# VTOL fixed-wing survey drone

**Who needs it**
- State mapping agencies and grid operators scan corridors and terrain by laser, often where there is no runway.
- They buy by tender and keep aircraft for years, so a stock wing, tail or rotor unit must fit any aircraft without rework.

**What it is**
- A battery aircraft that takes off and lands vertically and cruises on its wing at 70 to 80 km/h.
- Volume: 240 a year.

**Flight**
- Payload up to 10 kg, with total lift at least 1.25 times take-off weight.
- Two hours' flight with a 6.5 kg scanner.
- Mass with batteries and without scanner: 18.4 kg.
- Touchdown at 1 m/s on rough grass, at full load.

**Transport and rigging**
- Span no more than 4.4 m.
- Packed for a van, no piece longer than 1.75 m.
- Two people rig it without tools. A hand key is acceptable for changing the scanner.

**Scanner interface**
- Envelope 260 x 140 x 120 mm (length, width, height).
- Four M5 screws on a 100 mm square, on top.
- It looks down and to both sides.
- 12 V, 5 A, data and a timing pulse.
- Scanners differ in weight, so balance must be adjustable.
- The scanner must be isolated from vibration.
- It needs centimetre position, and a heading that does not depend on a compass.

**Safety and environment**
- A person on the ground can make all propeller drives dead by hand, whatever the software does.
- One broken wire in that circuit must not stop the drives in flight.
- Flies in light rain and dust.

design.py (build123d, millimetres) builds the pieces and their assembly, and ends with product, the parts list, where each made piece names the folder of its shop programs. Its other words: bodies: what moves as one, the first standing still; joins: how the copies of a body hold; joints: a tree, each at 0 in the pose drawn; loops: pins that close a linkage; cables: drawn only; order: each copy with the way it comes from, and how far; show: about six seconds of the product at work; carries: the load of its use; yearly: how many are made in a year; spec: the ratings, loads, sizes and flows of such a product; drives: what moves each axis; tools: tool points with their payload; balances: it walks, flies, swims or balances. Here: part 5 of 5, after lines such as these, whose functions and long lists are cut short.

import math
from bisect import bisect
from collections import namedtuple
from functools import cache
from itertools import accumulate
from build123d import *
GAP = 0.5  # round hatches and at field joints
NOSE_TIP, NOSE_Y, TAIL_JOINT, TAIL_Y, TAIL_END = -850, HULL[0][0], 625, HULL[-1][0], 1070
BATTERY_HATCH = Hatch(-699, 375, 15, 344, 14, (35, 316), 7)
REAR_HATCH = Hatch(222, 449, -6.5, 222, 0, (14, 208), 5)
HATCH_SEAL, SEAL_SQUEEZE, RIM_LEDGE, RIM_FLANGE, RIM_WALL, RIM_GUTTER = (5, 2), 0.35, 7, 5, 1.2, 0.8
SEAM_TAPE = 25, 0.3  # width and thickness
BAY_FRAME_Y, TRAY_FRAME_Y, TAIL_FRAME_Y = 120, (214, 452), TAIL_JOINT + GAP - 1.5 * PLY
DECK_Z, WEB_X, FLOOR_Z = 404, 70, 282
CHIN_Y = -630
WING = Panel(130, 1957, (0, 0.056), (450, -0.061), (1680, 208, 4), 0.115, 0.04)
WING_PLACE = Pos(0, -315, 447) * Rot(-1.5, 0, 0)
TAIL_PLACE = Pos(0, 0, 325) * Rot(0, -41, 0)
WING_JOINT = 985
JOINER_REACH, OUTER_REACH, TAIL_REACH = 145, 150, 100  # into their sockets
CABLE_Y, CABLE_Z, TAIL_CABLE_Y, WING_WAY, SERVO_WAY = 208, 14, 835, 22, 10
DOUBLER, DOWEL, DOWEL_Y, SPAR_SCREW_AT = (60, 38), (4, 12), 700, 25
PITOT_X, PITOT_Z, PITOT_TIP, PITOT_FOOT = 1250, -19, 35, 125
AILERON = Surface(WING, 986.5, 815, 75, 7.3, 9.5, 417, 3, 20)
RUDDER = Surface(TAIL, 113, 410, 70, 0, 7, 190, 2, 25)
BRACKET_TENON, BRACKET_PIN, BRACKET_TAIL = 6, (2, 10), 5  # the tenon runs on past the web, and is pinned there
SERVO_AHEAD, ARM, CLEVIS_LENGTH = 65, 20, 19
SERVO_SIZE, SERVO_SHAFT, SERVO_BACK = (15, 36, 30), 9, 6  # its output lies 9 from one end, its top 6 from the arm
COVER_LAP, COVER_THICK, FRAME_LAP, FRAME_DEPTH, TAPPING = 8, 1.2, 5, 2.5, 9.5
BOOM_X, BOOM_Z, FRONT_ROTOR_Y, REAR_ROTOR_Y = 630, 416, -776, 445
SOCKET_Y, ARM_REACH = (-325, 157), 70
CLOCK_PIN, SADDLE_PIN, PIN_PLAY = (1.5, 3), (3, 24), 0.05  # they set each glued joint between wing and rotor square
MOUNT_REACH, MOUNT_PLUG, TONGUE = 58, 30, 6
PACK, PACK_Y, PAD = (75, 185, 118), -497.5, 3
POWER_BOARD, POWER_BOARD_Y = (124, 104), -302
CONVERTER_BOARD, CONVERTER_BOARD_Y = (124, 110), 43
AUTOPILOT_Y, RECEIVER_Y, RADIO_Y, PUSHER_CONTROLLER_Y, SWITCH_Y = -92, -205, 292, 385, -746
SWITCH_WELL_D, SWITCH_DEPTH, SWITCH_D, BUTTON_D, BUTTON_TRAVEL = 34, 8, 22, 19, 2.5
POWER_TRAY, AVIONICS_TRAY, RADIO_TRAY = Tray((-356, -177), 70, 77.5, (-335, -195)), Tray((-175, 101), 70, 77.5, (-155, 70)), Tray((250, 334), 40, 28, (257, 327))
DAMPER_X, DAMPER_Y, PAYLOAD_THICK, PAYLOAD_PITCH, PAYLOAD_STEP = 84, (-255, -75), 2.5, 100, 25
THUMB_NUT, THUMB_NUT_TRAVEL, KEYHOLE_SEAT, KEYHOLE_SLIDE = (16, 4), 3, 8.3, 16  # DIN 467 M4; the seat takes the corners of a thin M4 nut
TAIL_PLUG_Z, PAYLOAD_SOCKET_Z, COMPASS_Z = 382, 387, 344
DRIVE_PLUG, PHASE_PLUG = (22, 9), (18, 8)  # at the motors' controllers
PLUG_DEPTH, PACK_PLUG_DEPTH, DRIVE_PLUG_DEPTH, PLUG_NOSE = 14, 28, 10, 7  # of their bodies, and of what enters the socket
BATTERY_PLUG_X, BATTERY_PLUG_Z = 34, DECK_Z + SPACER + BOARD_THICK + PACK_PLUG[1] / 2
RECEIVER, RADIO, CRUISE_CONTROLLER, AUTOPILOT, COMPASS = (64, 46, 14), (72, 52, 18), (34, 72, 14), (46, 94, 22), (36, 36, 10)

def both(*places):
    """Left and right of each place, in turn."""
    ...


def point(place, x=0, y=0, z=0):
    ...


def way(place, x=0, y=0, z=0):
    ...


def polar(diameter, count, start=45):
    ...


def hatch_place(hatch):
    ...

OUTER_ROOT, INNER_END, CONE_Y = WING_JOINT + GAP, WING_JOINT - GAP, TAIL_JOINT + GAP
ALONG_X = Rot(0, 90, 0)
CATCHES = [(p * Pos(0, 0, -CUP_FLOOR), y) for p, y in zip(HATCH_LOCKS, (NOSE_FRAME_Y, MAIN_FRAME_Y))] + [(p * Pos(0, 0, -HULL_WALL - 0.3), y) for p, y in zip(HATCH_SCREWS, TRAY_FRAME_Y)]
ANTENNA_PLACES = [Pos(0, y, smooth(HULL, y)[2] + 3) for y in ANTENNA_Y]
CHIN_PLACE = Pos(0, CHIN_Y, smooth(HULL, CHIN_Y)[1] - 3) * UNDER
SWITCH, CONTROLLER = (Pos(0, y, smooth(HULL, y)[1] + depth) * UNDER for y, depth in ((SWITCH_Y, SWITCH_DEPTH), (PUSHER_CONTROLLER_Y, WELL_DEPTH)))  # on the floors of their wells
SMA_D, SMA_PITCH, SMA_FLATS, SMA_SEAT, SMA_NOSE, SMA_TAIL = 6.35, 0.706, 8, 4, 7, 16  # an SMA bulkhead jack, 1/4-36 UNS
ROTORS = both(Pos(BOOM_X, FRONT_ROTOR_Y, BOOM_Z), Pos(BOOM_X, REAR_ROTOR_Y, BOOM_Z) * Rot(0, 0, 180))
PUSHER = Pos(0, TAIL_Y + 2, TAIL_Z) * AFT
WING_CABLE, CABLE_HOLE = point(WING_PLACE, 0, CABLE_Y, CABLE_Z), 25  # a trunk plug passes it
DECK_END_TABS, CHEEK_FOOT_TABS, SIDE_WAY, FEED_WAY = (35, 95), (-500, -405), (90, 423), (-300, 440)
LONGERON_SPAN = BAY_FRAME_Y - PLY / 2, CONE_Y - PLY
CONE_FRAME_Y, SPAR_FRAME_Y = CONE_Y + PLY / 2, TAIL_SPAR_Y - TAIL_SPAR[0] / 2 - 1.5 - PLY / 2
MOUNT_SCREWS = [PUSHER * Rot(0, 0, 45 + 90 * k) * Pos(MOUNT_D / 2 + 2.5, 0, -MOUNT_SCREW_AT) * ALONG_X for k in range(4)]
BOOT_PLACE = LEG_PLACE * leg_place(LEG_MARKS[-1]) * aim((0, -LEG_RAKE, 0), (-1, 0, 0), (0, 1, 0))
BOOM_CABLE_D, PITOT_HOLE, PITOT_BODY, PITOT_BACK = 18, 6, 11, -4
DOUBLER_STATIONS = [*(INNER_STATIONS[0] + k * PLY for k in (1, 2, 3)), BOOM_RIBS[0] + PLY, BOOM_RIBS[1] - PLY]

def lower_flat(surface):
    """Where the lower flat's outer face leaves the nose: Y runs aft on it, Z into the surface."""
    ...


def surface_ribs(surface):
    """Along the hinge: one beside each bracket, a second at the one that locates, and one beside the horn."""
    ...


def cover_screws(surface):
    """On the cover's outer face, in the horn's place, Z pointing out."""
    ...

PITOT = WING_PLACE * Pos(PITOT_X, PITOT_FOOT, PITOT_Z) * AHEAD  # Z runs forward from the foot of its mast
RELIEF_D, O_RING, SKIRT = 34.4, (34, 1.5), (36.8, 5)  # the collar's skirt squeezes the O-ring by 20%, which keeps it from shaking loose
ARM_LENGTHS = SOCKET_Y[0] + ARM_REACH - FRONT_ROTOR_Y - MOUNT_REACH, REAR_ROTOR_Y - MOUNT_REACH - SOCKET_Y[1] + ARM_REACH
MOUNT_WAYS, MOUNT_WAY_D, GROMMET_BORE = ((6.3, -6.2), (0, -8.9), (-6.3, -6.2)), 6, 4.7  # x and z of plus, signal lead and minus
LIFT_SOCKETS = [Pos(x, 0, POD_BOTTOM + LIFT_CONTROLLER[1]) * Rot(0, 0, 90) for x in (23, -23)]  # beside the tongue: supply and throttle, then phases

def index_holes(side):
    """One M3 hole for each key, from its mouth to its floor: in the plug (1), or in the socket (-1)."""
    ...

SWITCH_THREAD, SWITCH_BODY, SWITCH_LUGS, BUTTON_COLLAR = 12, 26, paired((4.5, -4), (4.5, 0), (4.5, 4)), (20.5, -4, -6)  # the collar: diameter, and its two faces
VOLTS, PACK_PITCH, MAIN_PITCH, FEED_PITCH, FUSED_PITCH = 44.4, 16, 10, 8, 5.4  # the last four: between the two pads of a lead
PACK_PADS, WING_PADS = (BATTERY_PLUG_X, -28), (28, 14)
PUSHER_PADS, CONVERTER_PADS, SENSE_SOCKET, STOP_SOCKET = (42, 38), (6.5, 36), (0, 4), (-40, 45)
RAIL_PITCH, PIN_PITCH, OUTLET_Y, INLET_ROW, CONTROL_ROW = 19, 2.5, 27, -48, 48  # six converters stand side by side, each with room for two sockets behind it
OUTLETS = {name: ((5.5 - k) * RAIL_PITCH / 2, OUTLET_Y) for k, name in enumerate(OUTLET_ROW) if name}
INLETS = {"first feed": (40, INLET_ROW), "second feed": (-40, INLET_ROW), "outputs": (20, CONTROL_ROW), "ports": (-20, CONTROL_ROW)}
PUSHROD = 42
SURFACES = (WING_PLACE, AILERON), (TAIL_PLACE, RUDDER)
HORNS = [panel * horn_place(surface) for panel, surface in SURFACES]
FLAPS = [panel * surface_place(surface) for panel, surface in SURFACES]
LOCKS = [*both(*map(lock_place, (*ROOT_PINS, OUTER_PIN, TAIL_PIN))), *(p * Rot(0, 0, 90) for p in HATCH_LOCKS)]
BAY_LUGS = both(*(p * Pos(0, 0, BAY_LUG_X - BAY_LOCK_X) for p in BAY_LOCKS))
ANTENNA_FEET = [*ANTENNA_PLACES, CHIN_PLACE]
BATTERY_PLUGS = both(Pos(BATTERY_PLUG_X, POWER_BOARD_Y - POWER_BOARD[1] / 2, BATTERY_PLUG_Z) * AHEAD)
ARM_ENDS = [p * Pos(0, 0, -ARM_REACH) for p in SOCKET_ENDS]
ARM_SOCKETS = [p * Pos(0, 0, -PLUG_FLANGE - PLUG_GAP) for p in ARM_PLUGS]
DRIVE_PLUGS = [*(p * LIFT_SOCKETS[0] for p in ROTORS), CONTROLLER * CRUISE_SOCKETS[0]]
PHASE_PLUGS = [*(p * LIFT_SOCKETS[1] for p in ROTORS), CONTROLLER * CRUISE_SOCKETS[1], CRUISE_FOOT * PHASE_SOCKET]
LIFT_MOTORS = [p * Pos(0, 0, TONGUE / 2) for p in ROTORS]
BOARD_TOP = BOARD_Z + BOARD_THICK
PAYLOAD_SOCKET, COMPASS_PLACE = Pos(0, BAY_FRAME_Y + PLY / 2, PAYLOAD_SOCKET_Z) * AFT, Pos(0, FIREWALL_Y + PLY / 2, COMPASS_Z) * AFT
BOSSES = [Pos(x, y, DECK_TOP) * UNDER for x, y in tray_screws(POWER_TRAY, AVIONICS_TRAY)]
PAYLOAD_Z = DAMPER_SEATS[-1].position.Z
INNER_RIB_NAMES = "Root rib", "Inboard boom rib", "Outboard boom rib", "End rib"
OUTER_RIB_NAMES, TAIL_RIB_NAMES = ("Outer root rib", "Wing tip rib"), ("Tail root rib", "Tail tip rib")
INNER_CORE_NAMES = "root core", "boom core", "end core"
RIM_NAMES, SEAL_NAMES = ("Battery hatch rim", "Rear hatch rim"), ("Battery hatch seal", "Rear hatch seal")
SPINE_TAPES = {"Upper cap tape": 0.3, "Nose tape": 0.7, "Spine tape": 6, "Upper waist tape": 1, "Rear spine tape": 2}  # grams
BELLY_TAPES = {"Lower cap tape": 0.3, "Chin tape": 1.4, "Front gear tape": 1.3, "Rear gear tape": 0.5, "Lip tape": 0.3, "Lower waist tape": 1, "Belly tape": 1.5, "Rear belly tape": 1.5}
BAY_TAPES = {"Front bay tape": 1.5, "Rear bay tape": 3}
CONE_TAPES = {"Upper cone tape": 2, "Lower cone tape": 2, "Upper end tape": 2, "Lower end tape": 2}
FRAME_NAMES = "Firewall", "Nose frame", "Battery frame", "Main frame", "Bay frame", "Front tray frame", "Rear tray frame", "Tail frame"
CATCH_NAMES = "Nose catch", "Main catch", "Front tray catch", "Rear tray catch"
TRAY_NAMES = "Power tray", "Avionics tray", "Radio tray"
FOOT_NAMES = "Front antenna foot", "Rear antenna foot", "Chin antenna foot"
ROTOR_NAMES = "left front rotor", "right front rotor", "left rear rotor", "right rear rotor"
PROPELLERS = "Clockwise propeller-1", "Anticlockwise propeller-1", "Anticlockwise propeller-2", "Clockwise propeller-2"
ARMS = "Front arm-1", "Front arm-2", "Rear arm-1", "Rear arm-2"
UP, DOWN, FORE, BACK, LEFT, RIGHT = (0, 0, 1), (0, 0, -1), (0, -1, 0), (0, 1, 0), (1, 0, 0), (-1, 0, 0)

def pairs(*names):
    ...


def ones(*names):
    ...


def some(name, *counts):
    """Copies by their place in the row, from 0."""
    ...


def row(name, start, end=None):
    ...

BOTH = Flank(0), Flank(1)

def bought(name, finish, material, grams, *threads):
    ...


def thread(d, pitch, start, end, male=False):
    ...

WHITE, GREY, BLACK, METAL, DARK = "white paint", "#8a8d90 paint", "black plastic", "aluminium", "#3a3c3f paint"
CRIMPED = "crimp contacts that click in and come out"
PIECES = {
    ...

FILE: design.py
    "Panel plug": bought(f"connector plug, 3 x 120 A and 12 signals, {CRIMPED}", BLACK, "PA6", 18),
    "Servo socket": bought(f"connector socket, 8 x 5 A, {CRIMPED}", BLACK, "PA6", 3),
    "Servo plug": bought(f"connector plug, 8 x 5 A, {CRIMPED}", BLACK, "PA6", 3),
    "Battery socket": bought("anti-spark connector socket for a board, 2 x 200 A", "yellow plastic", "PA6", 24),
    "Battery plug": bought("anti-spark connector plug, 2 x 200 A", "yellow plastic", "PA6", 26),
    "Trunk socket": bought("connector socket for a board, 2 x 120 A", "yellow plastic", "PA6", 7),
    "Trunk plug": bought("connector plug, 2 x 120 A", "yellow plastic", "PA6", 8),
    "Feed socket": bought("connector socket for a board, 2 x 60 A", "yellow plastic", "PA6", 3),
    "Feed plug": bought("connector plug, 2 x 60 A", "yellow plastic", "PA6", 4),
    "Arm socket": bought(f"keyed round connector socket, 2 x 60 A and 4 signals, floating {CRIMPED}", BLACK, "PA6", 12, *(thread(3, 0.5, *ends) for ends in index_holes(-1))),
    "Arm plug": bought(f"keyed round connector plug, 2 x 60 A and 4 signals, {CRIMPED}", BLACK, "PA6", 14, *(thread(3, 0.5, *ends) for ends in index_holes(1))),
    "Drive plug": bought(f"keyed latching connector plug, 2 x 60 A and 2 signals, {CRIMPED}", "yellow plastic", "PA6", 4),
    "Phase plug": bought("keyed latching connector plug, 3 x 60 A", "yellow plastic", "PA6", 4),
    "Thumb nut": bought("flat knurled thumb nut M4, DIN 467, with nylon locking patch", METAL, "aluminium", 2, thread(4, 0.7, (0, 0, 0), (0, 0, THUMB_NUT[1]))),
    "Damper": bought("rubber isolator bush 18 x 10 with collar, 200 N", "black rubber", "rubber", 3),
    "Damper sleeve": bought("spacer sleeve 6 x 22 for M4", METAL, "aluminium", 0.9),
    "Damper washer": bought("fender washer 4.3 x 20 x 1", "steel", "stainless steel", 2.4),
    "Arm rivet": {**bought("sealed blind rivet 3 mm, dome head", METAL, "aluminium", 0.2), "set": True},
    **{name: bought(f"self-adhesive foam tape {HATCH_SEAL[0]} x {HATCH_SEAL[1]}, closed cells", "black foam", "foam", 1) for name in SEAL_NAMES},
    **{name: bought(f"glass tape {SEAM_TAPE[0]} x {SEAM_TAPE[1]}", "white fabric", "fabric", grams) for name, grams in (SPINE_TAPES | BELLY_TAPES | BAY_TAPES | CONE_TAPES).items()},
    "Fin foot": bought("rubber foot for tube 14 x 1", "#9a9da0 rubber", "rubber", 3),
    "Thumb screw": bought("D-ring thumb screw M4 x 12 with hexagon socket and nylon locking patch", METAL, "stainless steel", 6, thread(4, 0.7, (0, 0, 0), (0, 0, -12), True)),
    "Board spacer": bought("nylon spacer 6 x 6 for M3", "white plastic", "PA6", 0.2),
    # Screws that go into metal without a lock nut get medium threadlocker
    **{name: {"bought": size} for name, size in {
        "Boss insert": "INSERT M4x8", "Tray screw": "ISO7380 M4x12", "Spar screw": "ISO4762 M4x25", "Small washer": "ISO7089 M3",
        "Large washer": "ISO7089 M4", "Collar ring": f"ORING {O_RING[0]}x{O_RING[1]}",
        "Lock insert": "INSERT M4x8", "Damper bolt": "ISO4762 M4x40", "Sleeve nut": "ISO4035 M4", "Hatch screw": "ISO7380 M4x10", "Bay screw": "ISO7380 M4x12", "Saddle screw": "ISO4762 M3x12",
        "Lift motor screw": "ISO4762 M4x12", "Cruise motor screw": "ISO4762 M4x10", "Controller screw": "ISO4762 M3x16",
        "Propeller screw": "ISO7380 M3x16", "Mount screw": "ISO7380 M3x6",
        "Spinner lock screw": "ISO7380 M3x12", "Arm screw": "ISO7380 M3x8", "Clevis pin": "ISO4762 M2x8", "Pushrod": f"ROD M3x{PUSHROD}", "Servo screw": f"TAPPING 2.2x{TAPPING}",
        "Cover screw": f"TAPPING 2.2x{TAPPING}", "Unit screw": "ISO7380 M3x8", "Damper nut": "ISO10511 M4", "Board screw": "ISO7380 M3x16",
        "Board nut": "ISO10511 M3", "Index screw": "ISO4026 M3x4", "Clevis nut": "ISO4032 M3", "Leg bolt": "ISO4762 M5x30", "Leg nut": "ISO7040 M5",
    }.items()},
    **{name: {"bought": f"ISO2338 {d}x{length}"} for name, (d, length) in {"Tail dowel": DOWEL, "Clock pin": CLOCK_PIN, "Saddle pin": SADDLE_PIN, "Bracket pin": BRACKET_PIN}.items()},
}

# ---------------------------------------------------------------- what moves
BODIES, JOINTS, LOOPS, DRIVES = {"airframe": []}, [], [], []


def hinge(name, place, members, on="airframe", **more):
    """A body that turns about the Z axis of its place."""
    BODIES[name] = members
    JOINTS.append({"name": name, "type": "hinge", "on": on, "moves": name, "at": place.position, "axis": way(place, z=1), **more})


def drive(name, by, rated, peak, speed):
    DRIVES.append({"joint": name, "by": by, "rated": rated, "peak": peak, "speed": speed})


for k, name in enumerate(ROTOR_NAMES):
    hinge(name, LIFT_MOTORS[k], [*some("Lift bell", k), PROPELLERS[k], *some("Propeller clamp", k), *row("Propeller screw", 4 * k, 4 * k + 4)])
    drive(name, some("Lift stator", k) + some("Lift bell", k), 2.4, 3.8, 5400 * 6)
hinge("pusher", PUSHER, ones("Cruise bell", "Pusher propeller", "Spinner nut", "Spinner lock screw"))
# At full throttle the 20 x 12 propeller takes 2.6 N m and 42 A at 6150 rpm on 44.4 V, and 3.05 N m and 49 A at 6600 rpm on 48 V; above that the controller's limit holds
drive("pusher", ones("Cruise stator", "Cruise bell"), 2, 3.1, 6600 * 6)
BODIES["arming switch"] = ["Switch button-1"]
JOINTS.append({"name": "arming switch", "type": "slide", "on": "airframe", "moves": "arming switch", "at": SWITCH.position, "axis": UP, "range": [0, BUTTON_TRAVEL], "holds_by": ones("Arming switch", "Switch button")})
SURFACE_NAMES = "aileron", "ruddervator"
for k, (kind, (_, surface)) in enumerate(zip(SURFACE_NAMES, SURFACES)):
    for s in BOTH:
        name, swing = f"{s.name.lower()} {kind}", [-surface.travel, surface.travel]
        axis = lambda y, z: both(HORNS[k] * Pos(0, y, z) * ALONG_X)[s.k]
        ribs = s.some(f"{kind.title()} rib", *range(len(surface_ribs(surface))))
        hinge(f"{name} servo", axis(-SERVO_AHEAD, 0), [s.one(part, k) for part in ("Servo output", "Servo arm", "Arm screw")], range=swing)
        hinge(f"{name} pushrod", axis(-SERVO_AHEAD, -ARM), [s.one("Pushrod", k), *(copy for part in ("Clevis", "Clevis nut", "Clevis pin") for copy in s.some(part, k, k + 2))], f"{name} servo", range=swing)
        hinge(name, axis(0, 0), [s.own(kind), *ribs, s.one(f"{kind.title()} hinge rod"), s.one(f"{kind.title()} horn")], range=swing)
        LOOPS.append({"between": [f"{name} pushrod", name], "at": axis(0, -ARM).position, "axis": way(axis(0, 0), z=1)})
        drive(f"{name} servo", [s.one("Servo case", k), s.one("Servo output", k)], 1, 2, 400)


# ---------------------------------------------------------------- what holds
def glued(copy, *others, how="glue"):
    return [[copy, other, how] for other in others]


def brackets(s, k, name="Hinge bracket"):
    first = k * AILERON.hinges
    return s.some(name, *range(first, first + SURFACES[k][1].hinges))


def side_joins(s):
    half, bay, cone = s.own("fuselage half"), s.own("bay half"), s.own("cone half")
    inner, outer, tail = ([s.one(name) for name in names] for names in (INNER_RIB_NAMES, OUTER_RIB_NAMES, TAIL_RIB_NAMES))
    doublers, cores = s.some("Spar doubler", *range(len(DOUBLER_STATIONS))), [s.own(name) for name in INNER_CORE_NAMES]
    joins = [
        *glued(half, *ones(*FRAME_NAMES, "Deck", "Leg saddle", "Ventral fin", "Nose cone", "Switch well", "Controller well", "Strut socket", *FOOT_NAMES, *RIM_NAMES, *SPINE_TAPES, *BELLY_TAPES)),
        *glued(half, s.one("Keel web"), s.one("Battery cheek"), s.one("Hatch sill"), s.one("Deck splice"), s.one("Stub rib")),
        *glued(s.one("Deck splice"), *ones("Deck", "Bay frame", "Front tray frame")),
        *glued(bay, *ones("Front bay rib", "Rear bay rib", *BAY_TAPES), s.own("front bay keeper"), s.own("rear bay keeper")),
        *glued(s.one("Keel web"), *ones("Deck", "Main frame", "Bay frame", "Wing joiner"), *row("Wing tie", 2), *s.some("Tray boss", *range(4))),
        *glued(s.one("Battery cheek"), *ones("Battery floor", "Battery frame", "Main frame", "Deck", "Wing tie", "Wing joiner"), s.one("Hatch sill")),
        *glued(s.one("Longeron"), *ones(*FRAME_NAMES[4:], "Strut socket"), *row("Tray bearer", 2), s.one("Lock pin", 3)),
        *glued("Deck-1", *s.some("Bay lug", 0, 1), *s.some("Tray boss", *range(4))),
        *glued(s.one("Boom socket"), s.one("Boom grommet"), how="press"),
        *glued("Wing tie-1", s.one("Lock pin", 0)),
        *glued("Wing tie-2", s.one("Lock pin", 1)),
        *glued(s.one("Stub rib"), s.one("Panel socket"), "Wing joiner-1", *s.some("Lock pin", 0, 1)),
        *glued("Leg bow-1", s.one("Leg boot")),
        *glued(s.one("Main spar"), *inner, *cores, *doublers, *s.some("Spar bush", 0, 1)),
        *([doubler, under, "glue"] for doubler, under in zip(doublers, (inner[0], *doublers[:2], *inner[1:3]))),
        *glued(s.one("Rear spar"), *inner, *cores, s.one("Lock pin", 2)),
        *glued(inner[0], s.one("Panel plug"), s.own("front root cup"), s.own("rear root cup")),
        *glued(inner[-1], s.one("Servo socket")),
        *glued(s.own("upper inner skin"), *inner, *cores, s.own("lower inner skin"), s.own("front root cup"), s.own("rear root cup")),
        *glued(s.own("lower inner skin"), *inner, *cores, s.own("front boom fairing"), s.own("rear boom fairing")),
        *glued(s.one("Boom socket"), *(s.one(name, k) for name in ("Boom saddle", "Boom sleeve") for k in (0, 1)), s.own("front boom fairing"), s.own("rear boom fairing")),
        *([s.one(name, k), s.one(pin, first + k), "glue"] for name, pin, first in (("Boom saddle", "Saddle pin", 0), ("Boom sleeve", "Clock pin", 4)) for k in (0, 1)),
        *([bracket, pin, "press"] for k in (0, 1) for bracket, pin in zip(brackets(s, k), brackets(s, k, "Bracket pin"))),
        *glued(s.one("Outer spar"), outer[0]),
        *glued(s.own("outer core"), s.one("Outer spar"), s.one("Aileron web"), s.own("upper outer skin"), s.own("lower outer skin")),
        *glued(outer[0], s.one("Servo plug"), s.own("outer cup")),
        *glued(s.one("Aileron web"), *outer, *brackets(s, 0)),
        *glued(s.own("upper outer skin"), *outer, s.one("Aileron web"), s.own("lower outer skin")),
        *glued(s.own("lower outer skin"), *outer, s.one("Aileron web"), s.own("outer cup"), s.own("aileron servo frame")),
        *glued(cone, *ones("Cone frame", "Spar frame", "Cone end", *CONE_TAPES), s.own("tail cup"), s.own("air scoop"), s.own("tail fairing")),
        *glued("Cone frame-1", s.own("tail cup")),
        *glued(s.one("Tail spar"), *tail),
        *glued(s.own("tail core"), s.one("Tail spar"), s.one("Ruddervator web"), s.own("upper tail skin"), s.own("lower tail skin")),
        *glued(tail[0], s.one("Tail dowel")),
        *glued(s.one("Ruddervator web"), *tail, *brackets(s, 1)),
        *glued(s.own("upper tail skin"), *tail, s.one("Ruddervator web"), s.own("lower tail skin")),
        *glued(s.own("lower tail skin"), *tail, s.one("Ruddervator web"), s.own("tail servo frame")),
    ]
    for kind in SURFACE_NAMES:
        skin_, *ribs, hinge_rod_, horn_ = BODIES[f"{s.name.lower()} {kind}"]
        joins += glued(skin_, *ribs, horn_) + glued(hinge_rod_, ribs[0]) + glued(horn_, ribs[-2])  # the rod is shut in between the end rib or fairing and the tip; a dab keeps it from rattling
    return joins


BOARD_SOCKETS = [*row("Battery socket", 2), *row("Trunk socket", 2), "Feed socket-1"]
PLUGGED_UNITS = [*row("Lift controller", 4), *ones("Cruise controller", "Cruise stator")]
JOINS = [
    *glued("Left fuselage half-1", "Right fuselage half-1"),
    *glued("Left bay half-1", "Right bay half-1"),
    *glued("Battery hatch-1", *ones("Front hatch cup", "Rear hatch cup")),
    *glued("Deck-1", *ones("Main frame", "Bay frame")),
    *glued("Bay frame-1", "Payload socket-1"),
    *glued("Firewall-1", "Compass-1"),
    *([*ones(rim, other), "glue"] for rim, seal, frames in zip(RIM_NAMES, SEAL_NAMES, (("Nose frame", "Main frame"), FRAME_NAMES[5:7])) for other in (seal, *frames)),
    *glued("Power board-1", *BOARD_SOCKETS, how="solder"),
    # The spring contacts hold these plugs, and a hand pulls them out
    *([copy, copy.replace("socket", "plug"), "press"] for copy in BOARD_SOCKETS),
    *([unit_, plug_, "press"] for name, count in (("Drive plug", 5), ("Phase plug", 6)) for unit_, plug_ in zip(PLUGGED_UNITS, row(name, count))),
    # The bushes are bonded to deck and washers, and the sleeve nuts clamp the washers to the bolts, so that no bolt turns with its thumb nut
    *(join for bush, washer_ in zip(row("Damper", 8), row("Damper washer", 8)) for join in glued(bush, "Deck-1", washer_)),
    *glued("Avionics tray-1", "Autopilot pad-1"),
    *glued("Autopilot pad-1", "Flight controller-1"),
    *glued("Battery floor-1", *ones("Battery frame", "Main frame", "Battery pad", "Leg saddle")),
    *glued("Leg saddle-1", *row("Leg nut", 4)),
    *glued("Tail frame-1", "Panel socket-3", "Strut socket-1"),
    *glued("Left cone half-1", "Right cone half-1"),
    *glued("Cone frame-1", "Cone spigot-1", "Panel plug-3"),
    *glued("Spar frame-1", "Spar yoke-1"),
    *([*some("Left pod half", k), *some("Right pod half", k), "glue"] for k in range(4)),
    *(join for k in range(4) for join in glued(f"Motor mount-{k + 1}", *row("Grommet", 3 * k, 3 * k + 3), how="press")),
    *([holder, pin, "glue"] for holder, pin in zip(row("Arm ring", 4) + row("Motor mount", 4), row("Clock pin", 8))),
    *([arm, rivet, "stake"] for arm, rivet in zip(ARMS, row("Arm rivet", 4))),
    *glued("Tail strut-1", *ones("Strut socket", "Ventral fin", "Fin foot")),
    *glued("Pitot pylon-1", *ones("Left lower outer skin", "Pitot tube")),
    *([*ones(catch_, frame_), "glue"] for catch_, frame_ in zip(CATCH_NAMES, ("Nose frame", "Main frame", "Front tray frame", "Rear tray frame"))),
    # The inserts are knurled, and melted in with a hot tip
    *([boss, insert, "press"] for boss, insert in zip([*row("Tray boss", 8), *some("Tray bearer", 0, 0, 1, 1), *some("Spar yoke", 0, 0)], row("Boss insert", 14))),
    *([boss, insert, "press"] for boss, insert in zip([*ones(*CATCH_NAMES), *row("Bay lug", 4)], row("Lock insert", 8))),
    # The straps close on themselves with hook and loop
    *([strap, held, "tie"] for strap in row("Battery strap", 2) for held in (*row("Battery", 2), "Battery floor-1")),
    *(join for k, arm in enumerate(ARMS) for join in glued(arm, *(f"{name}-{k + 1}" for name in ("Arm ring", "Motor mount", *pairs("pod half"))))),
    *(join for s in BOTH for join in side_joins(s)),
]


# ---------------------------------------------------------------- order of assembly
def put(names, way_=None, travel=None, **more):
    return {"put": [names] if isinstance(names, str) else list(names), **({"from": way_, "travel": travel} if way_ else {}), **more}


def group(name, *steps):
    return {"group": name, "steps": list(steps)}


def surface_steps(s, k):
    """Ribs and horn go into a control surface, and a rod hangs it on its panel."""
    name, place, length = f"{s.name.lower()} {SURFACE_NAMES[k]}", FLAPS[k], SURFACES[k][1].length
    skin_, *ribs, hinge_rod_, horn_ = BODIES[name]
    return [
        group(name, put(skin_), *(put(r, s.way(place, -1), length) for r in ribs[-2::-1]), put(ribs[-1], s.way(place, 1), 20), put(horn_, s.way(place * lower_flat(SURFACES[k][1]), z=-1), 30)),
        put(f"@{name}", s.way(place, y=1), 40),
        put(hinge_rod_, s.way(place, -1), length + 160),
    ]


def servo_steps(s, k):
    """A servo gets its arm, is screwed to its cover, and goes into the panel."""
    name, horn_, (_, surface) = f"{s.name.lower()} {SURFACE_NAMES[k]} servo", HORNS[k], SURFACES[k]
    out, aft, below = s.way(horn_, 1), s.way(horn_, y=1), s.way(horn_, z=-1)
    return [
        group(
            f"{name} with arm",
            put([s.one("Servo case", k), s.one("Servo output", k)]),
            put(s.one("Servo arm", k), out, 15),
            put(s.one("Arm screw", k), out, 15),
            put(s.one("Clevis", k), below, 15),
            put(s.one("Clevis pin", k), out, 15),
        ),
        group(
            name,
            put(s.own(f"{('aileron', 'tail')[k]} servo cover")),
            put(f"@{name} with arm", s.way(horn_, z=1), 40),
            put(s.some("Servo screw", 2 * k, 2 * k + 1), s.way(horn_, z=1), 20),
            put(s.one("Pushrod", k), aft, 50),
            *(put(copy, aft, 50) for copy in s.some("Clevis nut", k, k + 2)),
            put(s.one("Clevis", k + 2), aft, 20),
        ),
        put(f"@{name}", below, 45),
        *(put(s.one("Cover screw", 4 * k + j), s.way(horn_ * place, z=1), 30) for j, place in enumerate(cover_screws(surface))),
        put(s.one("Clevis pin", k + 2), out, 15),
    ]


def skin_steps(s, k, panel):
    """The hinge web gets its pinned brackets; then the core is shut in between the skins."""
    place, frame_ = SURFACES[k][0], s.own(f"{('aileron', 'tail')[k]} servo frame")
    name, web = f"{s.name.lower()} lower {panel} skin", s.one(f"{SURFACE_NAMES[k].title()} web")
    return [
        group(web.lower(), put(web), put(brackets(s, k), s.way(HORNS[k], y=1), 30), put(brackets(s, k, "Bracket pin"), s.way(HORNS[k], 1), 15)),
        put(f"@{web.lower()}", s.way(HORNS[k], y=1), 120),
        put(s.one((OUTER_RIB_NAMES, TAIL_RIB_NAMES)[k][-1]), s.way(place, 1), 20),
        group(name, put(s.own(f"lower {panel} skin")), put(frame_, s.way(place, z=1), 30)),
        put(f"@{name}", s.way(place, z=-1), 50),
        put(s.own(f"{panel} core"), s.way(place, z=1), 50),
        put(s.own(f"upper {panel} skin"), s.way(place, z=1), 50),
    ]


def inner_panel(s):
    out, in_, ribs = s.flip(LEFT), s.flip(RIGHT), [s.one(name) for name in INNER_RIB_NAMES]
    span, doublers = INNER_END - WING.root + 20, s.some("Spar doubler", *range(len(DOUBLER_STATIONS)))
    return group(
        f"{s.name.lower()} inner panel",
        put(s.one("Main spar")),
        *(put(copy, in_, span) for copy in (doublers[3], ribs[1])),
        put(s.some("Boom saddle", 0, 1), DOWN, 60),
        *(put(copy, out, span) for copy in (doublers[4], ribs[2])),
        *(put(s.some(name, *range(4 * k, 4 * k + 4)), way_, 20) for k, way_ in enumerate((out, in_)) for name in ("Small washer", "Saddle screw")),
        *(put(copy, in_, span) for copy in (*doublers[2::-1], ribs[0])),
        put(ribs[3], out, 20),
        put(s.one("Rear spar"), in_, span),
        put(s.one("Panel plug"), in_, 30),
        put([s.one("Spar bush"), s.one("Servo socket"), s.one("Lock pin", 2)], out, OUTER_REACH + 20),
        put(s.one("Spar bush", 1), out, 30),
        put([s.own("front root cup"), s.own("rear root cup")], s.way(WING_PLACE, z=1), 60),
        put(s.own("lower inner skin"), DOWN, 80),
        put(s.own("front boom fairing"), DOWN, 70),
        put(s.own("rear boom fairing"), (0, 1, -0.08), 130),
        put(s.one("Boom socket"), FORE, SOCKET_Y[1] - SOCKET_Y[0] + 20),
        put([s.one("Boom grommet"), *s.some("Saddle pin", 0, 1)], UP, 70),
        *(put(s.one(name, k), way_, ARM_REACH + 30) for k, way_ in enumerate((FORE, BACK)) for name in ("Arm socket", "Boom sleeve", "Collar ring")),
        put([*s.some("Clock pin", 4, 5), *s.some("Index screw", 2, 3)], DOWN, 15),
        put(map(s.own, INNER_CORE_NAMES), s.way(WING_PLACE, z=1), 70),
        put(s.own("upper inner skin"), s.way(WING_PLACE, z=1), 60),
    )


def outer_panel(s):
    pitot = [put("Pitot pylon-1", DOWN, 30), put("Pitot tube-1", way(PITOT, z=1), 60)]
    return group(
        f"{s.name.lower()} outer panel",
        put(s.one("Outer spar")),
        put(s.one("Outer root rib"), s.flip(RIGHT), OUTER_REACH + 20),
        put(s.one("Servo plug"), s.flip(RIGHT), 30),
        put(s.own("outer cup"), s.way(WING_PLACE, z=-1), 50),
        *skin_steps(s, 0, "outer"),
        *surface_steps(s, 0),
        *servo_steps(s, 0),
        *pitot * (s.k == 0),
    )


def tail_panel(s):
    return group(
        f"{s.name.lower()} tail panel",
        put(s.one("Tail spar")),
        put(s.one("Tail root rib"), s.way(TAIL_PLACE, -1), TAIL_REACH + 20),
        put(s.one("Tail dowel"), s.way(TAIL_PLACE, -1), 20),
        *skin_steps(s, 1, "tail"),
        *surface_steps(s, 1),
        *servo_steps(s, 1),
    )


def arm_group(k):
    out, in_, part = (FORE, BACK)[k // 2], (BACK, FORE)[k // 2], lambda name: f"{name}-{k + 1}"
    return group(
        f"{ROTOR_NAMES[k]} arm",
        put(ARMS[k]),
        put(part("Arm plug"), in_, 30),
        put(part("Index screw"), UP, 10),
        put(part("Arm ring"), in_, ARM_REACH + 40),
        put(part("Clock pin"), UP, 10),
        put(part("Boom collar"), out, ARM_LENGTHS[k // 2]),
        put(part("Arm rivet"), UP, 10),
        put(part("Motor mount"), out, MOUNT_PLUG + 10),
        put(some("Clock pin", k + 4), UP, 10),
        put(row("Grommet", 3 * k, 3 * k + 3), out, 15),
        *(put(part(half), way(ROTORS[k], x), 70) for half, x in zip(pairs("pod half"), (1, -1))),
        put([part("Lift stator"), part("Lift bell")], UP, 40),
        put(row("Lift motor screw", 4 * k, 4 * k + 4), DOWN, 40),
        group(f"{ROTOR_NAMES[k]} controller", put(part("Lift controller")), put([part("Drive plug"), part("Phase plug")], UP, 15)),
        put(f"@{ROTOR_NAMES[k]} controller", DOWN, 35),
        put(row("Controller screw", 2 * k, 2 * k + 2), DOWN, 30),
    )


def with_insert(boss, insert, place):
    return group(boss.lower(), put(boss), put(insert, way(place, z=1), 15))


def board_tray(k, board_, *more):
    spacers, screws, nuts = (row(f"Board {name}", 4 * k, 4 * k + 4) for name in ("spacer", "screw", "nut"))
    return group(TRAY_NAMES[k].lower(), put(ones(TRAY_NAMES[k])), put(spacers, UP, 10), put(board_, UP, 10), put(screws, UP, 30), put(nuts, DOWN, 20), *more)


HALVES, LUGS, CATCH_COPIES, FEET = ones(*pairs("fuselage half")), row("Bay lug", 4), ones(*CATCH_NAMES), ones(*FOOT_NAMES)
HATCH_WAYS = [way(hatch_place(hatch), z=1) for hatch in (BATTERY_HATCH, REAR_HATCH)]
# The lock pins and cups of each field joint are glued against a master of its other half, so that spares fit
# Each lead is drawn through its holes and grommets with bare crimp contacts, which then click into their housing, before that is put in its place
ORDER = [
    *(with_insert(*boss) for boss in zip(CATCH_COPIES + LUGS, row("Lock insert", 8), [*(seat for seat, _ in CATCHES), *BAY_LUGS])),
    *(group(foot.lower(), put(foot), put(some("Antenna jack", k), way(ANTENNA_FEET[k], z=-1), 25), put(some("Jack nut", k), way(ANTENNA_FEET[k], z=1), 15)) for k, foot in enumerate(FEET)),
    *(with_insert(*boss) for boss in zip(row("Tray boss", 8), row("Boss insert", 8), BOSSES)),
    *(group(f"tray bearer-{k + 1}", put(some("Tray bearer", k)), put(row("Boss insert", 8 + 2 * k, 10 + 2 * k), UP, 15)) for k in range(2)),
    group(
        "battery floor",
        put("Battery floor-1"),
        put("Battery pad-1", UP, 20),
        group("leg saddle", put("Leg saddle-1"), put(row("Leg nut", 4), UP, 40)),
        put("@leg saddle", DOWN, 20),
    ),
    group(
        "core",
        put("Deck-1"),
        put([f"@{lug.lower()}" for lug in LUGS], DOWN, 20),
        put(row("Damper", 4, 8), DOWN, 20),
        *(put(row(name, 4), UP, 45) for name in ("Damper", "Damper sleeve", "Damper washer", "Damper bolt")),
        put(row("Damper washer", 4, 8), DOWN, 25),
        put(row("Sleeve nut", 4), DOWN, 25),
        put(row("Keel web", 2), UP, 40),
        put(row("@tray boss", 8), UP, 20),
        put("Main frame-1", FORE, 20),
        put("@main catch-1", FORE, 30),
        put("@battery floor", FORE, 40),
        put(row("Battery cheek", 2), UP, 210),
        put("Battery frame-1", FORE, 20),
        put("Bay frame-1", BACK, 20),
        put([*row("Longeron", 2), "Payload socket-1"], BACK, 20),
        put("Front tray frame-1", BACK, LONGERON_SPAN[1] - TRAY_FRAME_Y[0] + 20),
        put("@front tray catch-1", BACK, 20),
        put(row("@tray bearer", 2), BACK, LONGERON_SPAN[1] - RADIO_TRAY.rows[0] + 20),
        put("Rear tray frame-1", BACK, LONGERON_SPAN[1] - TRAY_FRAME_Y[1] + 20),
        put("@rear tray catch-1", FORE, 20),
        put("Strut socket-1", BACK, 60),
        put("Tail frame-1", BACK, 30),
        put(["Panel socket-3", *some("Lock pin", 6, 7)], BACK, 40),
        *(put([s.one("Deck splice"), s.one("Hatch sill")], s.flip(LEFT), 40) for s in BOTH),
        put(ones(*RIM_NAMES), UP, 100),
        *(put(seal, up, 30) for seal, up in zip(ones(*SEAL_NAMES), HATCH_WAYS)),
        group("nose frame", put("Nose frame-1"), put("@nose catch-1", BACK, 20)),
        put("@nose frame", DOWN, 160),
    ),
    group("firewall", put("Firewall-1"), put("Compass-1", BACK, 20)),
    group("switch", put("Switch well-1"), put(ones("Arming switch", "Switch button"), DOWN, 50), put("Switch nut-1", UP, 40)),
    put(HALVES[0]),
    put(ones(*SPINE_TAPES, *BELLY_TAPES), RIGHT, 30),
    put(["@firewall", "@switch", "Controller well-1", "Nose cone-1"], RIGHT, 80),
    put("@core", RIGHT, 280),
    put(HALVES[1], RIGHT, 150),
    put([f"@{foot.lower()}" for foot in FEET[:2]], UP, 30),
    put(f"@{FEET[2].lower()}", DOWN, 30),
    put(["Wing joiner-1", *row("Wing tie", 2)], LEFT, 2 * WING.root + JOINER_REACH),
    *(step for s in BOTH for step in (put(s.one("Stub rib"), s.flip(LEFT), JOINER_REACH + 20), put([s.one("Panel socket"), *s.some("Lock pin", 0, 1)], s.flip(LEFT), 40))),
    put("Tail strut-1", DOWN, 100),
    put("Ventral fin-1", DOWN, 290),
    put("Fin foot-1", DOWN, 30),
    group("legs", put("Leg bow-1"), *(put(s.one("Leg boot"), s.way(BOOT_PLACE, z=-1), 30) for s in BOTH), put("Leg pad-1", UP, 20)),
    put("@legs", DOWN, 30),
    put(row("Leg bolt", 4), DOWN, 40),
    put(row("Satellite antenna", 2), UP, 20),
    put("Radio antenna-1", DOWN, 20),
    *map(tail_panel, BOTH),
    group("cone frame", put("Cone frame-1"), put("Cone spigot-1", FORE, 20), put(["Panel plug-3", *ones(*pairs("tail cup"))], BACK, 30)),
    group("spar frame", put("Spar frame-1"), put("Spar yoke-1", BACK, 20), put(row("Boss insert", 12, 14), BACK, 15)),
    group("pusher drive", put("Pusher mount-1"), put(ones("Cruise stator", "Cruise bell"), BACK, 20), put([*row("Cruise motor screw", 4), "Phase plug-6"], FORE, 30)),
    group(
        "tail",
        put("Left cone half-1"),
        put(ones(*CONE_TAPES), RIGHT, 30),
        put(["@cone frame", "@spar frame", "Cone end-1"], RIGHT, 150),
        put("Right cone half-1", RIGHT, 80),
        *(put(s.own("air scoop"), s.flip(LEFT), 20) for s in BOTH),
        *(put(s.own("tail fairing"), s.way(TAIL_PLACE, 1), 60) for s in BOTH),
        *(put(f"@{s.name.lower()} tail panel", s.way(TAIL_PLACE, 1), TAIL_REACH + 20) for s in BOTH),
        put(row("Large washer", 12, 14), FORE, 30),
        put(row("Spar screw", 2), FORE, SPAR_FRAME_Y - CONE_Y + 40),
        put("@pusher drive", BACK, 30),
        *(put(screw, way(place, z=1), 15) for screw, place in zip(row("Mount screw", 4), MOUNT_SCREWS)),
        *(put(copy, BACK, 40) for copy in ones("Pusher propeller", "Spinner nut", "Spinner lock screw")),
    ),
    put("@tail", BACK, 60),
    *map(inner_panel, BOTH),
    *map(outer_panel, BOTH),
    *(put(f"@{s.name.lower()} {panel} panel", s.flip(LEFT), JOINER_REACH + 20) for panel in ("inner", "outer") for s in BOTH),
    *(put(f"Thumb screw-{k + 1}", way(LOCKS[k], z=1), 40) for k in range(8)),
    *map(arm_group, range(4)),
    *(put(f"@{name} arm", (FORE, BACK)[k // 2], ARM_REACH + 30) for k, name in enumerate(ROTOR_NAMES)),
    put(PROPELLERS, UP, 30),
    put(row("Propeller clamp", 4), UP, 20),
    put(row("Propeller screw", 16), UP, 30),
    put("Cruise controller-1", DOWN, 30),
    put([*row("Unit screw", 8, 10), "Drive plug-5", "Phase plug-5"], UP, 30),
    # The three trays go into the finished airframe, through the bay and the rear hatch; their leads are plugged in first
    group("power board", put("Power board-1"), put(BOARD_SOCKETS, UP, 20)),
    board_tray(0, "@power board", put(["Satellite receiver-1", *row("Trunk plug", 2), "Feed plug-1"], UP, 20), put(row("Unit screw", 4), DOWN, 20)),
    board_tray(1, "Converter board-1", put("Autopilot pad-1", UP, 30), put("Flight controller-1", UP, 20)),
    group("radio tray", put("Radio tray-1"), put("Data radio-1", UP, 30), put(row("Unit screw", 4, 8), DOWN, 20)),
    put("@power tray", path=[(0, 0, -60), (0, 30, 0), (0, 0, -140)]),
    put("@avionics tray", DOWN, 200),
    put("@radio tray", UP, 130),
    *(put(row(name, *which), way_, 30) for which, way_ in (((0, 8), DOWN), ((8, 12), UP)) for name in ("Large washer", "Tray screw")),
    put("Payload plate-1", DOWN, 170),
    put(row("Thumb nut", 4), DOWN, 170),
    put(row("Damper nut", 4), DOWN, 170),
    group(
        "bay",
        put("Left bay half-1"),
        put(ones(*BAY_TAPES), RIGHT, 30),
        put(ones("Front bay rib", "Rear bay rib"), RIGHT, 260),
        put("Right bay half-1", RIGHT, 150),
        *(put([s.own("front bay keeper"), s.own("rear bay keeper")], s.flip(RIGHT), 20) for s in BOTH),
    ),
    put("@bay", DOWN, 180),
    *(put(s.some("Bay screw", 0, 1), s.flip(LEFT), 40) for s in BOTH),
    *(put(pack, UP, 220) for pack in row("Battery", 2)),
    put(row("Battery strap", 2), in_place="threaded"),
    put(row("Battery plug", 2), path=[(0, -PLUG_NOSE - 28, 0), (0, 0, 100)]),
    group("battery hatch", put("Battery hatch-1"), put(ones("Front hatch cup", "Rear hatch cup"), HATCH_WAYS[0], 30)),
    put("@battery hatch", HATCH_WAYS[0], 80),
    put(row("Thumb screw", 8, 10), HATCH_WAYS[0], 40),
    put("Rear hatch-1", HATCH_WAYS[1], 40),
    put(row("Hatch screw", 2), HATCH_WAYS[1], 20),
]

# ---------------------------------------------------------------- cables
# Rail      Source                                  Current
# 44.4 V    two packs, each fused at 200 A          112 A hovering, 165 A in transition, 16 A cruising, 273 A for seconds; shunt on the power board
# 44.4 V    drive bus, behind the main switch       all five controllers; sixteen transistors on the power board
# 44.4 V    power board, two feeds fused at 5 A     2.5 A each: three converters, each with a fuse of its own; all these fuses break 1500 A
# 12 V      converter board, on the first feed      1 A: data radio alone
# 12 V      converter board, on the second feed     5 A: payload socket alone
# 7.4 V     converter board, one rail on each feed  5 A each: that side's aileron and ruddervator servo
# 5 V       converter board, one rail on each feed  5 A each: flight controller and receiver; airspeed sensor and compass behind 0.2 A fuses
# Load                  Driver or input                             Cable
# power board           both packs, 137 A each at most              10 mm2 pack leads, battery plugs
# lift motors, 55 A     a 60 A controller in each pod, own PWM line trunk plug, 8 mm2 trunk, panel plug, 4 mm2 drive leads, arm plug, drive plug; three phases, phase plug
# pusher, 50 A          a 60 A controller in the belly, own PWM line feed plug, 4 mm2 feed, two-core throttle lead, drive plug; three phases, panel plug, a phase plug at each end
# four servos           outputs of the flight controller            wing or tail signal lead, panel plug, servo lead
# airspeed sensor       first CAN port, alone on it                 left wing's signal lead, servo plug, four-core pitot lead
# compass               second CAN port, alone on it                four-core lead to the nose, far from all heavy leads
# satellite receiver    serial port and pulse input                 six-core ribbon: 5 V, ground, data both ways, pulse, event
# scanner               serial port, pulse and event                eight-core payload lead
# current and voltage   analogue inputs                             sense lead
# antennas              satellite receiver, data radio              coaxial leads with SMA jacks
# stop button           gates of the main switch                    six-core stop lead, a pair for each pole
# With the button out, the drive bus is dead whatever the flight controller does. Any two of its three poles keep it live,
# by a hard-wired vote on the power board: one broken core or contact ends no flight, and a short across one pole can't hold the bus live.
# The rotors are started and stopped by radio, from a distance; the button is pressed before and after.
# No signal plug fits a socket with other rails: each has its own number of ways, or is of another series.
# No motor has a brake or an encoder: the controllers read and brake the windings.
CABLES, BEND = [], 4.5
POLES, PHASES, TRIPLE = ("red rubber", "black rubber"), ("black rubber",) * 3, ("red plastic", "black plastic", "yellow plastic")
QUAD, RIBBON = (*TRIPLE, "green plastic"), (*TRIPLE, "green plastic", "blue plastic", "white plastic")
SIGNAL, COAX = ("grey plastic",), ("#b08968 plastic",)  # several cores in one sheath
DRIVE = POLES[0], *SIGNAL, POLES[1]
PACK_D, MAIN_D, FEED_D, PHASE_D, SIGNAL_D, FINE_D, CORE_D = 7, 6, 4.5, 3.5, 4, 2.5, 1.4
PLUG_TOP, OVER, LOOP = BOARD_TOP + 10, 437, 462  # the lanes over the boards; no lead runs under the trays


def cable(d, cores, path, pitch=0.0, side=RIGHT, on=BOTH[0], bend=BEND):
    """Cores side by side, or in a bundle, along a path whose corners are rounded."""
    path, side = [Vector(on.flip(p)) for p in path], Vector(on.flip(side))
    ways = [(b - a).normalized() for a, b in zip(path, path[1:])]
    tangents = [0, *(math.tan(math.radians(a.get_angle(b)) / 2) for a, b in zip(ways, ways[1:])), 0]
    room = [(b - a).length / max(s + t, 0.01) for a, b, s, t in zip(path, path[1:], tangents, tangents[1:])]
    stations_ = [(path[0], ways[0], side)]
    for k, (a, b) in enumerate(zip(ways, ways[1:]), 1):
        radius, turn = min(bend * d + pitch, room[k - 1], room[k]), Axis((0, 0, 0), a.cross(b))
        start, inward = path[k] - a * radius * tangents[k], turn.direction.cross(a) * radius
        for angle in (0, a.get_angle(b) / 2, a.get_angle(b)):
            stations_.append((start + inward - inward.rotate(turn, angle), a.rotate(turn, angle), side.rotate(turn, angle)))
        side = stations_[-1][2]
    stations_.append((path[-1], ways[-1], side))
    stations_ = [here for here, after in zip(stations_, stations_[1:]) if (after[0] - here[0]).length > 0.5] + stations_[-1:]
    count = len(cores)
    for k, finish in enumerate(cores):
        u, v = (pitch * ((count - 1) / 2 - k), 0) if pitch or count == 1 else polar(d / math.sin(math.pi / count), count, 90)[k]
        CABLES.append({"d": d, "finish": finish, "through": [["airframe", p + s * u + s.cross(t) * v, t] for p, t, s in stations_]})


def pad(spot, *heights):
    """Over a place on the power board."""
    return [(spot[0], POWER_BOARD_Y + spot[1], z) for z in heights]


def outlet(name, lane=OVER):
    x, y = (OUTLETS | INLETS)[name]
    return [(x, CONVERTER_BOARD_Y + y, z) for z in (PLUG_TOP, lane)]


def within(place, *spots):
    return [point(place, *spot) for spot in spots]


def lane(x, *spots):
    return [(x, y, z) for y, z in spots]


def looped(name):
    """From an outlet aft through the bay frame, with a service loop that lets the tray down by 100."""
    x = OUTLETS[name][0]
    return [*outlet(name), *lane(x, (15, OVER), (15, LOOP), (85, LOOP), (BAY_FRAME_Y - 5, OVER + 5), (BAY_FRAME_Y + 15, OVER))]


ROOT_BACK, ROOT_FRONT = WING.root - GAP - PLUG_DEPTH, WING.root - GAP + PLUG_DEPTH
TAIL_SOCKET_Y, TAIL_PLUG_Y, TAIL_LEAD_X = TAIL_JOINT - PLUG_DEPTH, TAIL_JOINT + PLUG_DEPTH, 14
AUTOPILOT_FRONT, AUTOPILOT_REAR = AUTOPILOT_Y - AUTOPILOT[1] / 2, AUTOPILOT_Y + AUTOPILOT[1] / 2
RADIO_FRONT, RECEIVER_REAR = RADIO_Y - RADIO[1] / 2, RECEIVER_Y + RECEIVER[1] / 2

DRIVE_TOP, PHASE_TOP, MOTOR_PLUG = (point(place, z=DRIVE_PLUG_DEPTH) for place in (DRIVE_PLUGS[-1], *PHASE_PLUGS[-2:]))
HEAVY_TOP, HUMP = BOARD_TOP + 2 * PLUG_DEPTH, 480  # the humps let the power tray down, to where its plugs are pulled

for s in BOTH:
    plus, plug_y = s.flip(RIGHT), point(BATTERY_PLUGS[0], z=PACK_PLUG_DEPTH).Y  # plus lies on the right of every heavy plug
    cable(PACK_D, POLES, lane(BATTERY_PLUG_X, (plug_y, BATTERY_PLUG_Z), (-405, BATTERY_PLUG_Z), (-440, 440), (PACK_Y, 440), (PACK_Y, FLOOR_Z + PAD + PACK[2])), PACK_PITCH, plus, s)
    trunk = lane(WING_PADS[0], (-246, HUMP), (-238, 434), (-140, 434), (WING_CABLE.Y, WING_CABLE.Z))
    cable(MAIN_D, POLES, [*pad(WING_PADS, HEAVY_TOP, HUMP), *trunk, (ROOT_BACK, WING_CABLE.Y, WING_CABLE.Z)], MAIN_PITCH, plus, s)
    x, port = OUTLETS["left wing"][0], (WING_CABLE.Y + 3, WING_CABLE.Z - 6)
    cable(SIGNAL_D, SIGNAL, [*outlet("left wing", LOOP + 4), *lane(x, (15, LOOP + 4), (0, 425), (-70, 425), port), (ROOT_BACK, *port)], on=s)
    for k, off in enumerate((-2.4, 2.4)):
        down = within(WING_PLACE, (ROOT_FRONT, CABLE_Y + off, CABLE_Z), (BOOM_X + GAP, CABLE_Y + off, CABLE_Z))
        cable(FEED_D, DRIVE, [*down, *lane(BOOM_X + GAP, (down[1].Y, BOOM_Z - 7), (point(ARM_SOCKETS[2 * k], z=-PLUG_DEPTH).Y, BOOM_Z - 7))], FEED_D, UP, s, 3.3)
    cable(SIGNAL_D, SIGNAL, within(WING_PLACE, *((x, CABLE_Y + y, CABLE_Z) for x, y in ((ROOT_FRONT, 6.8), (700, 6.8), (780, 0), (WING_JOINT - PLUG_DEPTH, 0)))), on=s)
    case = within(HORNS[0], *((-26, -SERVO_AHEAD - SERVO_SHAFT - ahead, 4) for ahead in (14, 0)))
    slack = [(WING_JOINT + PLUG_DEPTH, 14), (1040, 14), (1090, 1.5), (1205, 1.5), (1205, 12), (1130, 12), (1130, 22.5), (1195, 22.5), (1225, 14), (1330, 14)]  # lets the servo come out on its cover
    cable(CORE_D, TRIPLE, [*within(WING_PLACE, *((x, CABLE_Y + 3, z) for x, z in slack)), *case], side=BACK, on=s)
    x = OUTLETS["left tail"][0]
    cable(CORE_D, TRIPLE, [*looped("left tail"), *lane(x, (200, 402), (460, 390)), *lane(TAIL_LEAD_X, (570, TAIL_PLUG_Z), (TAIL_SOCKET_Y, TAIL_PLUG_Z))], on=s)
    slack = (TAIL_PLUG_Y, TAIL_PLUG_Z), (725, TAIL_PLUG_Z), (725, 360), (665, 360), (665, 330), (755, 310), (800, 310)
    span = within(TAIL_PLACE, *((x, TAIL_CABLE_Y, 0) for x in (10, RUDDER.start + RUDDER.horn - SERVO_BACK - SERVO_SIZE[2])))
    cable(CORE_D, TRIPLE, [*lane(TAIL_LEAD_X, *slack), *span], on=s)
    x = OUTLETS["first supply"][0]
    cable(CORE_D, POLES, [*outlet("first supply", 431), (x, -8, 431), *lane(x - 8, (-32, 417), (AUTOPILOT_REAR, 417))], PIN_PITCH, FORE, s)

# In each pod the leads lie in loops round the controller, which let it down by 60
for rotor, arm_end in zip(ROTORS, ARM_ENDS):
    plug_y = (point(arm_end, z=PLUG_DEPTH) - rotor.position).length
    drive_end, phase_end = (point(place, end * face[0] / 2, 0, DRIVE_PLUG_DEPTH / 2) for place, face, end in zip(LIFT_SOCKETS, (DRIVE_PLUG, PHASE_PLUG), (-1, 1)))
    for core, (x, z), (out, level) in zip(DRIVE, MOUNT_WAYS, ((-2.3, -6.2), (0, -10.4), (2.3, -6.2))):
        loop = [(*spot, level) for spot in polar(2 * (46 + out), 8, 135)[:4]]
        last = lane(drive_end.X + out, (-37 - out, level + 4), (drive_end.Y, level + 5))
        cable(FEED_D, [core], within(rotor, *lane(x, (plug_y, z), (38.5 + out, z)), *loop, *last), bend=3)
    for core, out in zip(PHASES, (-PHASE_D, 0, PHASE_D)):
        ring = [(*spot, 1.5 + out) for spot in ((-38, -28), (-45, -4), (-45, 22))]
        last = lane(phase_end.X, (22, phase_end.Z + out), (phase_end.Y, phase_end.Z + out))
        cable(PHASE_D, [core], within(rotor, (out - 8, -20.5 - out / 3, 5.2), (out - 15, -42 - out, 5), *ring, *last), bend=3)

# On the right, beside the packs to the nose: the leads of the radio's antenna, the compass and the stop button
BESIDE = (102, -322, 392), (102, -358, 376), (102, -420, 362), (92, -560, 334), (92, -615, 334)
beside = lambda *off: [Vector(p) + off for p in BESIDE]
chin = within(CHIN_PLACE, (0, 0, -50), (0, 0, -SMA_TAIL))
forward = [(70, 200, 400), *lane(SIDE_WAY[0] + 6, (150, SIDE_WAY[1]), (90, SIDE_WAY[1])), *lane(99, (0, 413), (-308, 413))]
cable(FINE_D, COAX, [*lane(33, (RADIO_FRONT, 366), (244, 366), (232, 395)), *forward, *beside(-3, -4, -3), (60, CHIN_Y, 320), *chin], on=BOTH[1])
x, y = -OUTLETS["compass"][0], CONVERTER_BOARD_Y + OUTLET_Y
slack = (x, y, PLUG_TOP), (x, y, 430), (x, 100, 430), (62, 100, 430), (62, 20, 438), (106, 20, 438)
cable(CORE_D, QUAD, [*slack, *lane(106, (-30, 415), (-302, 415)), *beside(2, 0, -2), (0, -735, COMPASS_Z), point(COMPASS_PLACE, z=COMPASS[2])], on=BOTH[1])
x, y = -STOP_SOCKET[0], POWER_BOARD_Y + STOP_SOCKET[1]
slack = (x, y, PLUG_TOP), (x, y, 440), (57, y + 30, 440), (57, y + 30, 470), (57, -285, 470), (57, -285, 440), (57, FEED_WAY[0], 440), (100, *FEED_WAY)
cable(CORE_D, RIBBON, [*slack, *beside(-1, 1, 3), (40, -640, 342), (10, -700, 335), *within(SWITCH, *((0, 0, -SWITCH_BODY - z) for z in (26, 6)))], on=BOTH[1])

# On the left, aft to the pusher's controller; the loop in the cone lets the pusher's drive out by 140, to where its plug is pulled
(x, y, _), side_x = pad(PUSHER_PADS, 0)[0], SIDE_WAY[0]
through_web = [(x, y, HEAVY_TOP), *lane(x + 2, (y, HUMP), (-305, HUMP), (-305, 440)), (side_x + 2, -305, 440)]
aft = [*lane(side_x, (-250, 431), (60, 431), (100, SIDE_WAY[1]), (145, SIDE_WAY[1])), *lane(62, (190, 404), (236, 404), (236, 310)), (3, 236, 310)]
cable(FEED_D, POLES, [*through_web, *aft, *lane(3, (320, 318), (DRIVE_TOP.Y, 318), (DRIVE_TOP.Y, DRIVE_TOP.Z))], FEED_PITCH)
cable(CORE_D, POLES, [*looped("pusher"), *lane(OUTLETS["pusher"][0], (200, 402), (228, 402)), *lane(-8, (228, 312), (DRIVE_TOP.Y, 312), (DRIVE_TOP.Y, DRIVE_TOP.Z))])
cable(PHASE_D, PHASES, [PHASE_TOP, *lane(0, (PHASE_TOP.Y, 350), (440, TAIL_PLUG_Z), (TAIL_SOCKET_Y, TAIL_PLUG_Z))], 3.6)
slack = (755, 303), (930, 300), (930, 324), (860, 324), (860, 348), (930, 348), (955, MOTOR_PLUG.Z)
cable(PHASE_D, PHASES, [*lane(0, (TAIL_PLUG_Y, TAIL_PLUG_Z), (660, TAIL_PLUG_Z), *slack), MOTOR_PLUG], 3.6)

# Avionics
x, inlet_z = INLETS["first feed"][0], BOARD_TOP + 2.5
for s in BOTH:
    cable(FINE_D, POLES, [*pad(CONVERTER_PADS, BOARD_TOP, 458), *lane(12, (-240, 458), (-235, 428), (-195, 428)), *lane(x, (-150, 426), (-50, inlet_z), (CONVERTER_BOARD_Y + INLET_ROW, inlet_z))], FUSED_PITCH, s.flip(LEFT), s)
cable(CORE_D, TRIPLE, [*pad(SENSE_SOCKET, PLUG_TOP, 470), *lane(-3, (-250, 470), (-240, 425), (AUTOPILOT_FRONT, 425))])
cable(CORE_D, RIBBON, [(x, y, 413) for x, y in ((10, RECEIVER_REAR), (10, -172), (56, -172), (56, -150), (10, -150), (10, AUTOPILOT_FRONT))], CORE_D, UP)
for name in ("outputs", "ports"):
    x = INLETS[name][0]
    cable(SIGNAL_D, SIGNAL, [*outlet(name, 448), *lane(x * 0.7, (-10, 448), (-30, 425), (AUTOPILOT_REAR, 425))])
cable(SIGNAL_D, SIGNAL, [*looped("payload"), *lane(0, (165, OVER), (165, PAYLOAD_SOCKET_Z)), point(PAYLOAD_SOCKET, z=PLUG_DEPTH)])
cable(SIGNAL_D, SIGNAL, [*looped("radio"), *lane(OUTLETS["radio"][0], (175, OVER + 8), (205, 395), (240, 364), (RADIO_FRONT, 364))])
front, rear = (within(place, (0, 0, -SMA_TAIL - 11), (0, 0, -SMA_TAIL)) for place in ANTENNA_PLACES)
slack = (0, RECEIVER_Y, DECK_Z + RECEIVER[2]), (0, RECEIVER_Y, 445), (-55, RECEIVER_Y, 445), (-55, RECEIVER_Y, front[0].Z), (0, RECEIVER_Y + 5, front[0].Z)
cable(FINE_D, COAX, [*slack, *front])
cable(FINE_D, COAX, [*lane(-28.5, (RECEIVER_REAR, 411), (-60, 411), (-25, 438), (0, 447), (135, 447)), *lane(-20, (200, 415), (345, 400), (385, 350), (425, 394), (480, 394)), *rear])
span = [(x, CABLE_Y - 3, z) for x, z in ((WING_JOINT + PLUG_DEPTH, CABLE_Z), (1200, CABLE_Z), (1235, 0), (PITOT_X, 0))]
cable(CORE_D, QUAD, within(WING_PLACE, *span, *lane(PITOT_X, (172, -1), (PITOT_FOOT, -1), (PITOT_FOOT, PITOT_Z + PITOT_BODY / 2))), side=BACK)

PAYLOAD_KG = 10  # in the plate's front holes; it always flies on both packs
THRUST = 110  # newtons from each lift rotor at full throttle, 1.4 times its share of the 32 kg that it weighs with leads and full payload
LIFT = lambda turns: {name: 360 * turns * hand for name, hand in zip(ROTOR_NAMES, (-1, 1, 1, -1))}
STEER = lambda roll, left, right: {"left aileron servo": roll, "right aileron servo": roll, "left ruddervator servo": left, "right ruddervator servo": -right}

product = {
    "name": "VTOL fixed-wing survey drone",
    "yearly": 240,
    "balances": True,
    "pieces": PIECES,
    "bodies": BODIES,
    "joins": JOINS,
    "joints": JOINTS,
    "loops": LOOPS,
    "drives": DRIVES,
    "tools": [{"on": "Payload plate-1", "at": [0, sum(DAMPER_Y) / 2, PAYLOAD_Z - PAYLOAD_THICK], "payload_kg": PAYLOAD_KG}],
    "carries": [{"on": ["Payload plate-1"], "newtons": 10 * PAYLOAD_KG}],
    "cables": CABLES,
    "order": ORDER,
    "show": [
        {"move": {"arming switch": BUTTON_TRAVEL, **STEER(AILERON.travel, RUDDER.travel, RUDDER.travel)}, "seconds": 0.6},
        {"move": STEER(-AILERON.travel, -RUDDER.travel, -RUDDER.travel), "seconds": 0.8},
        {"move": {**LIFT(3), **STEER(0, 0, 0)}, "seconds": 1.6, "steady": True},
        {"move": {**LIFT(6), "pusher": -1080, **STEER(0, 10, 10)}, "seconds": 1.5, "steady": True},
        {"move": {"pusher": -2160, **STEER(15, 15, -15)}, "seconds": 1, "steady": True},
        {"move": {"pusher": -2880, **STEER(0, 0, 0)}, "seconds": 0.7, "steady": True},
    ],
    # Of 46 Ah, a fifth stays in reserve, hover and transition take 4.6, and two hours of cruise with a 6.5 kg scanner 32
    "spec": {
        "size": [3914, None, 750],
        "grams": 18400,
        "volts": VOLTS,
        "run_hours": 2,
        "mates": [["Payload plate-1", f"holes {PAYLOAD_PITCH}"]],
        "loads": [{"on": motor, "newtons": THRUST, "way": UP} for motor in row("Lift stator", 4)],
    },
}
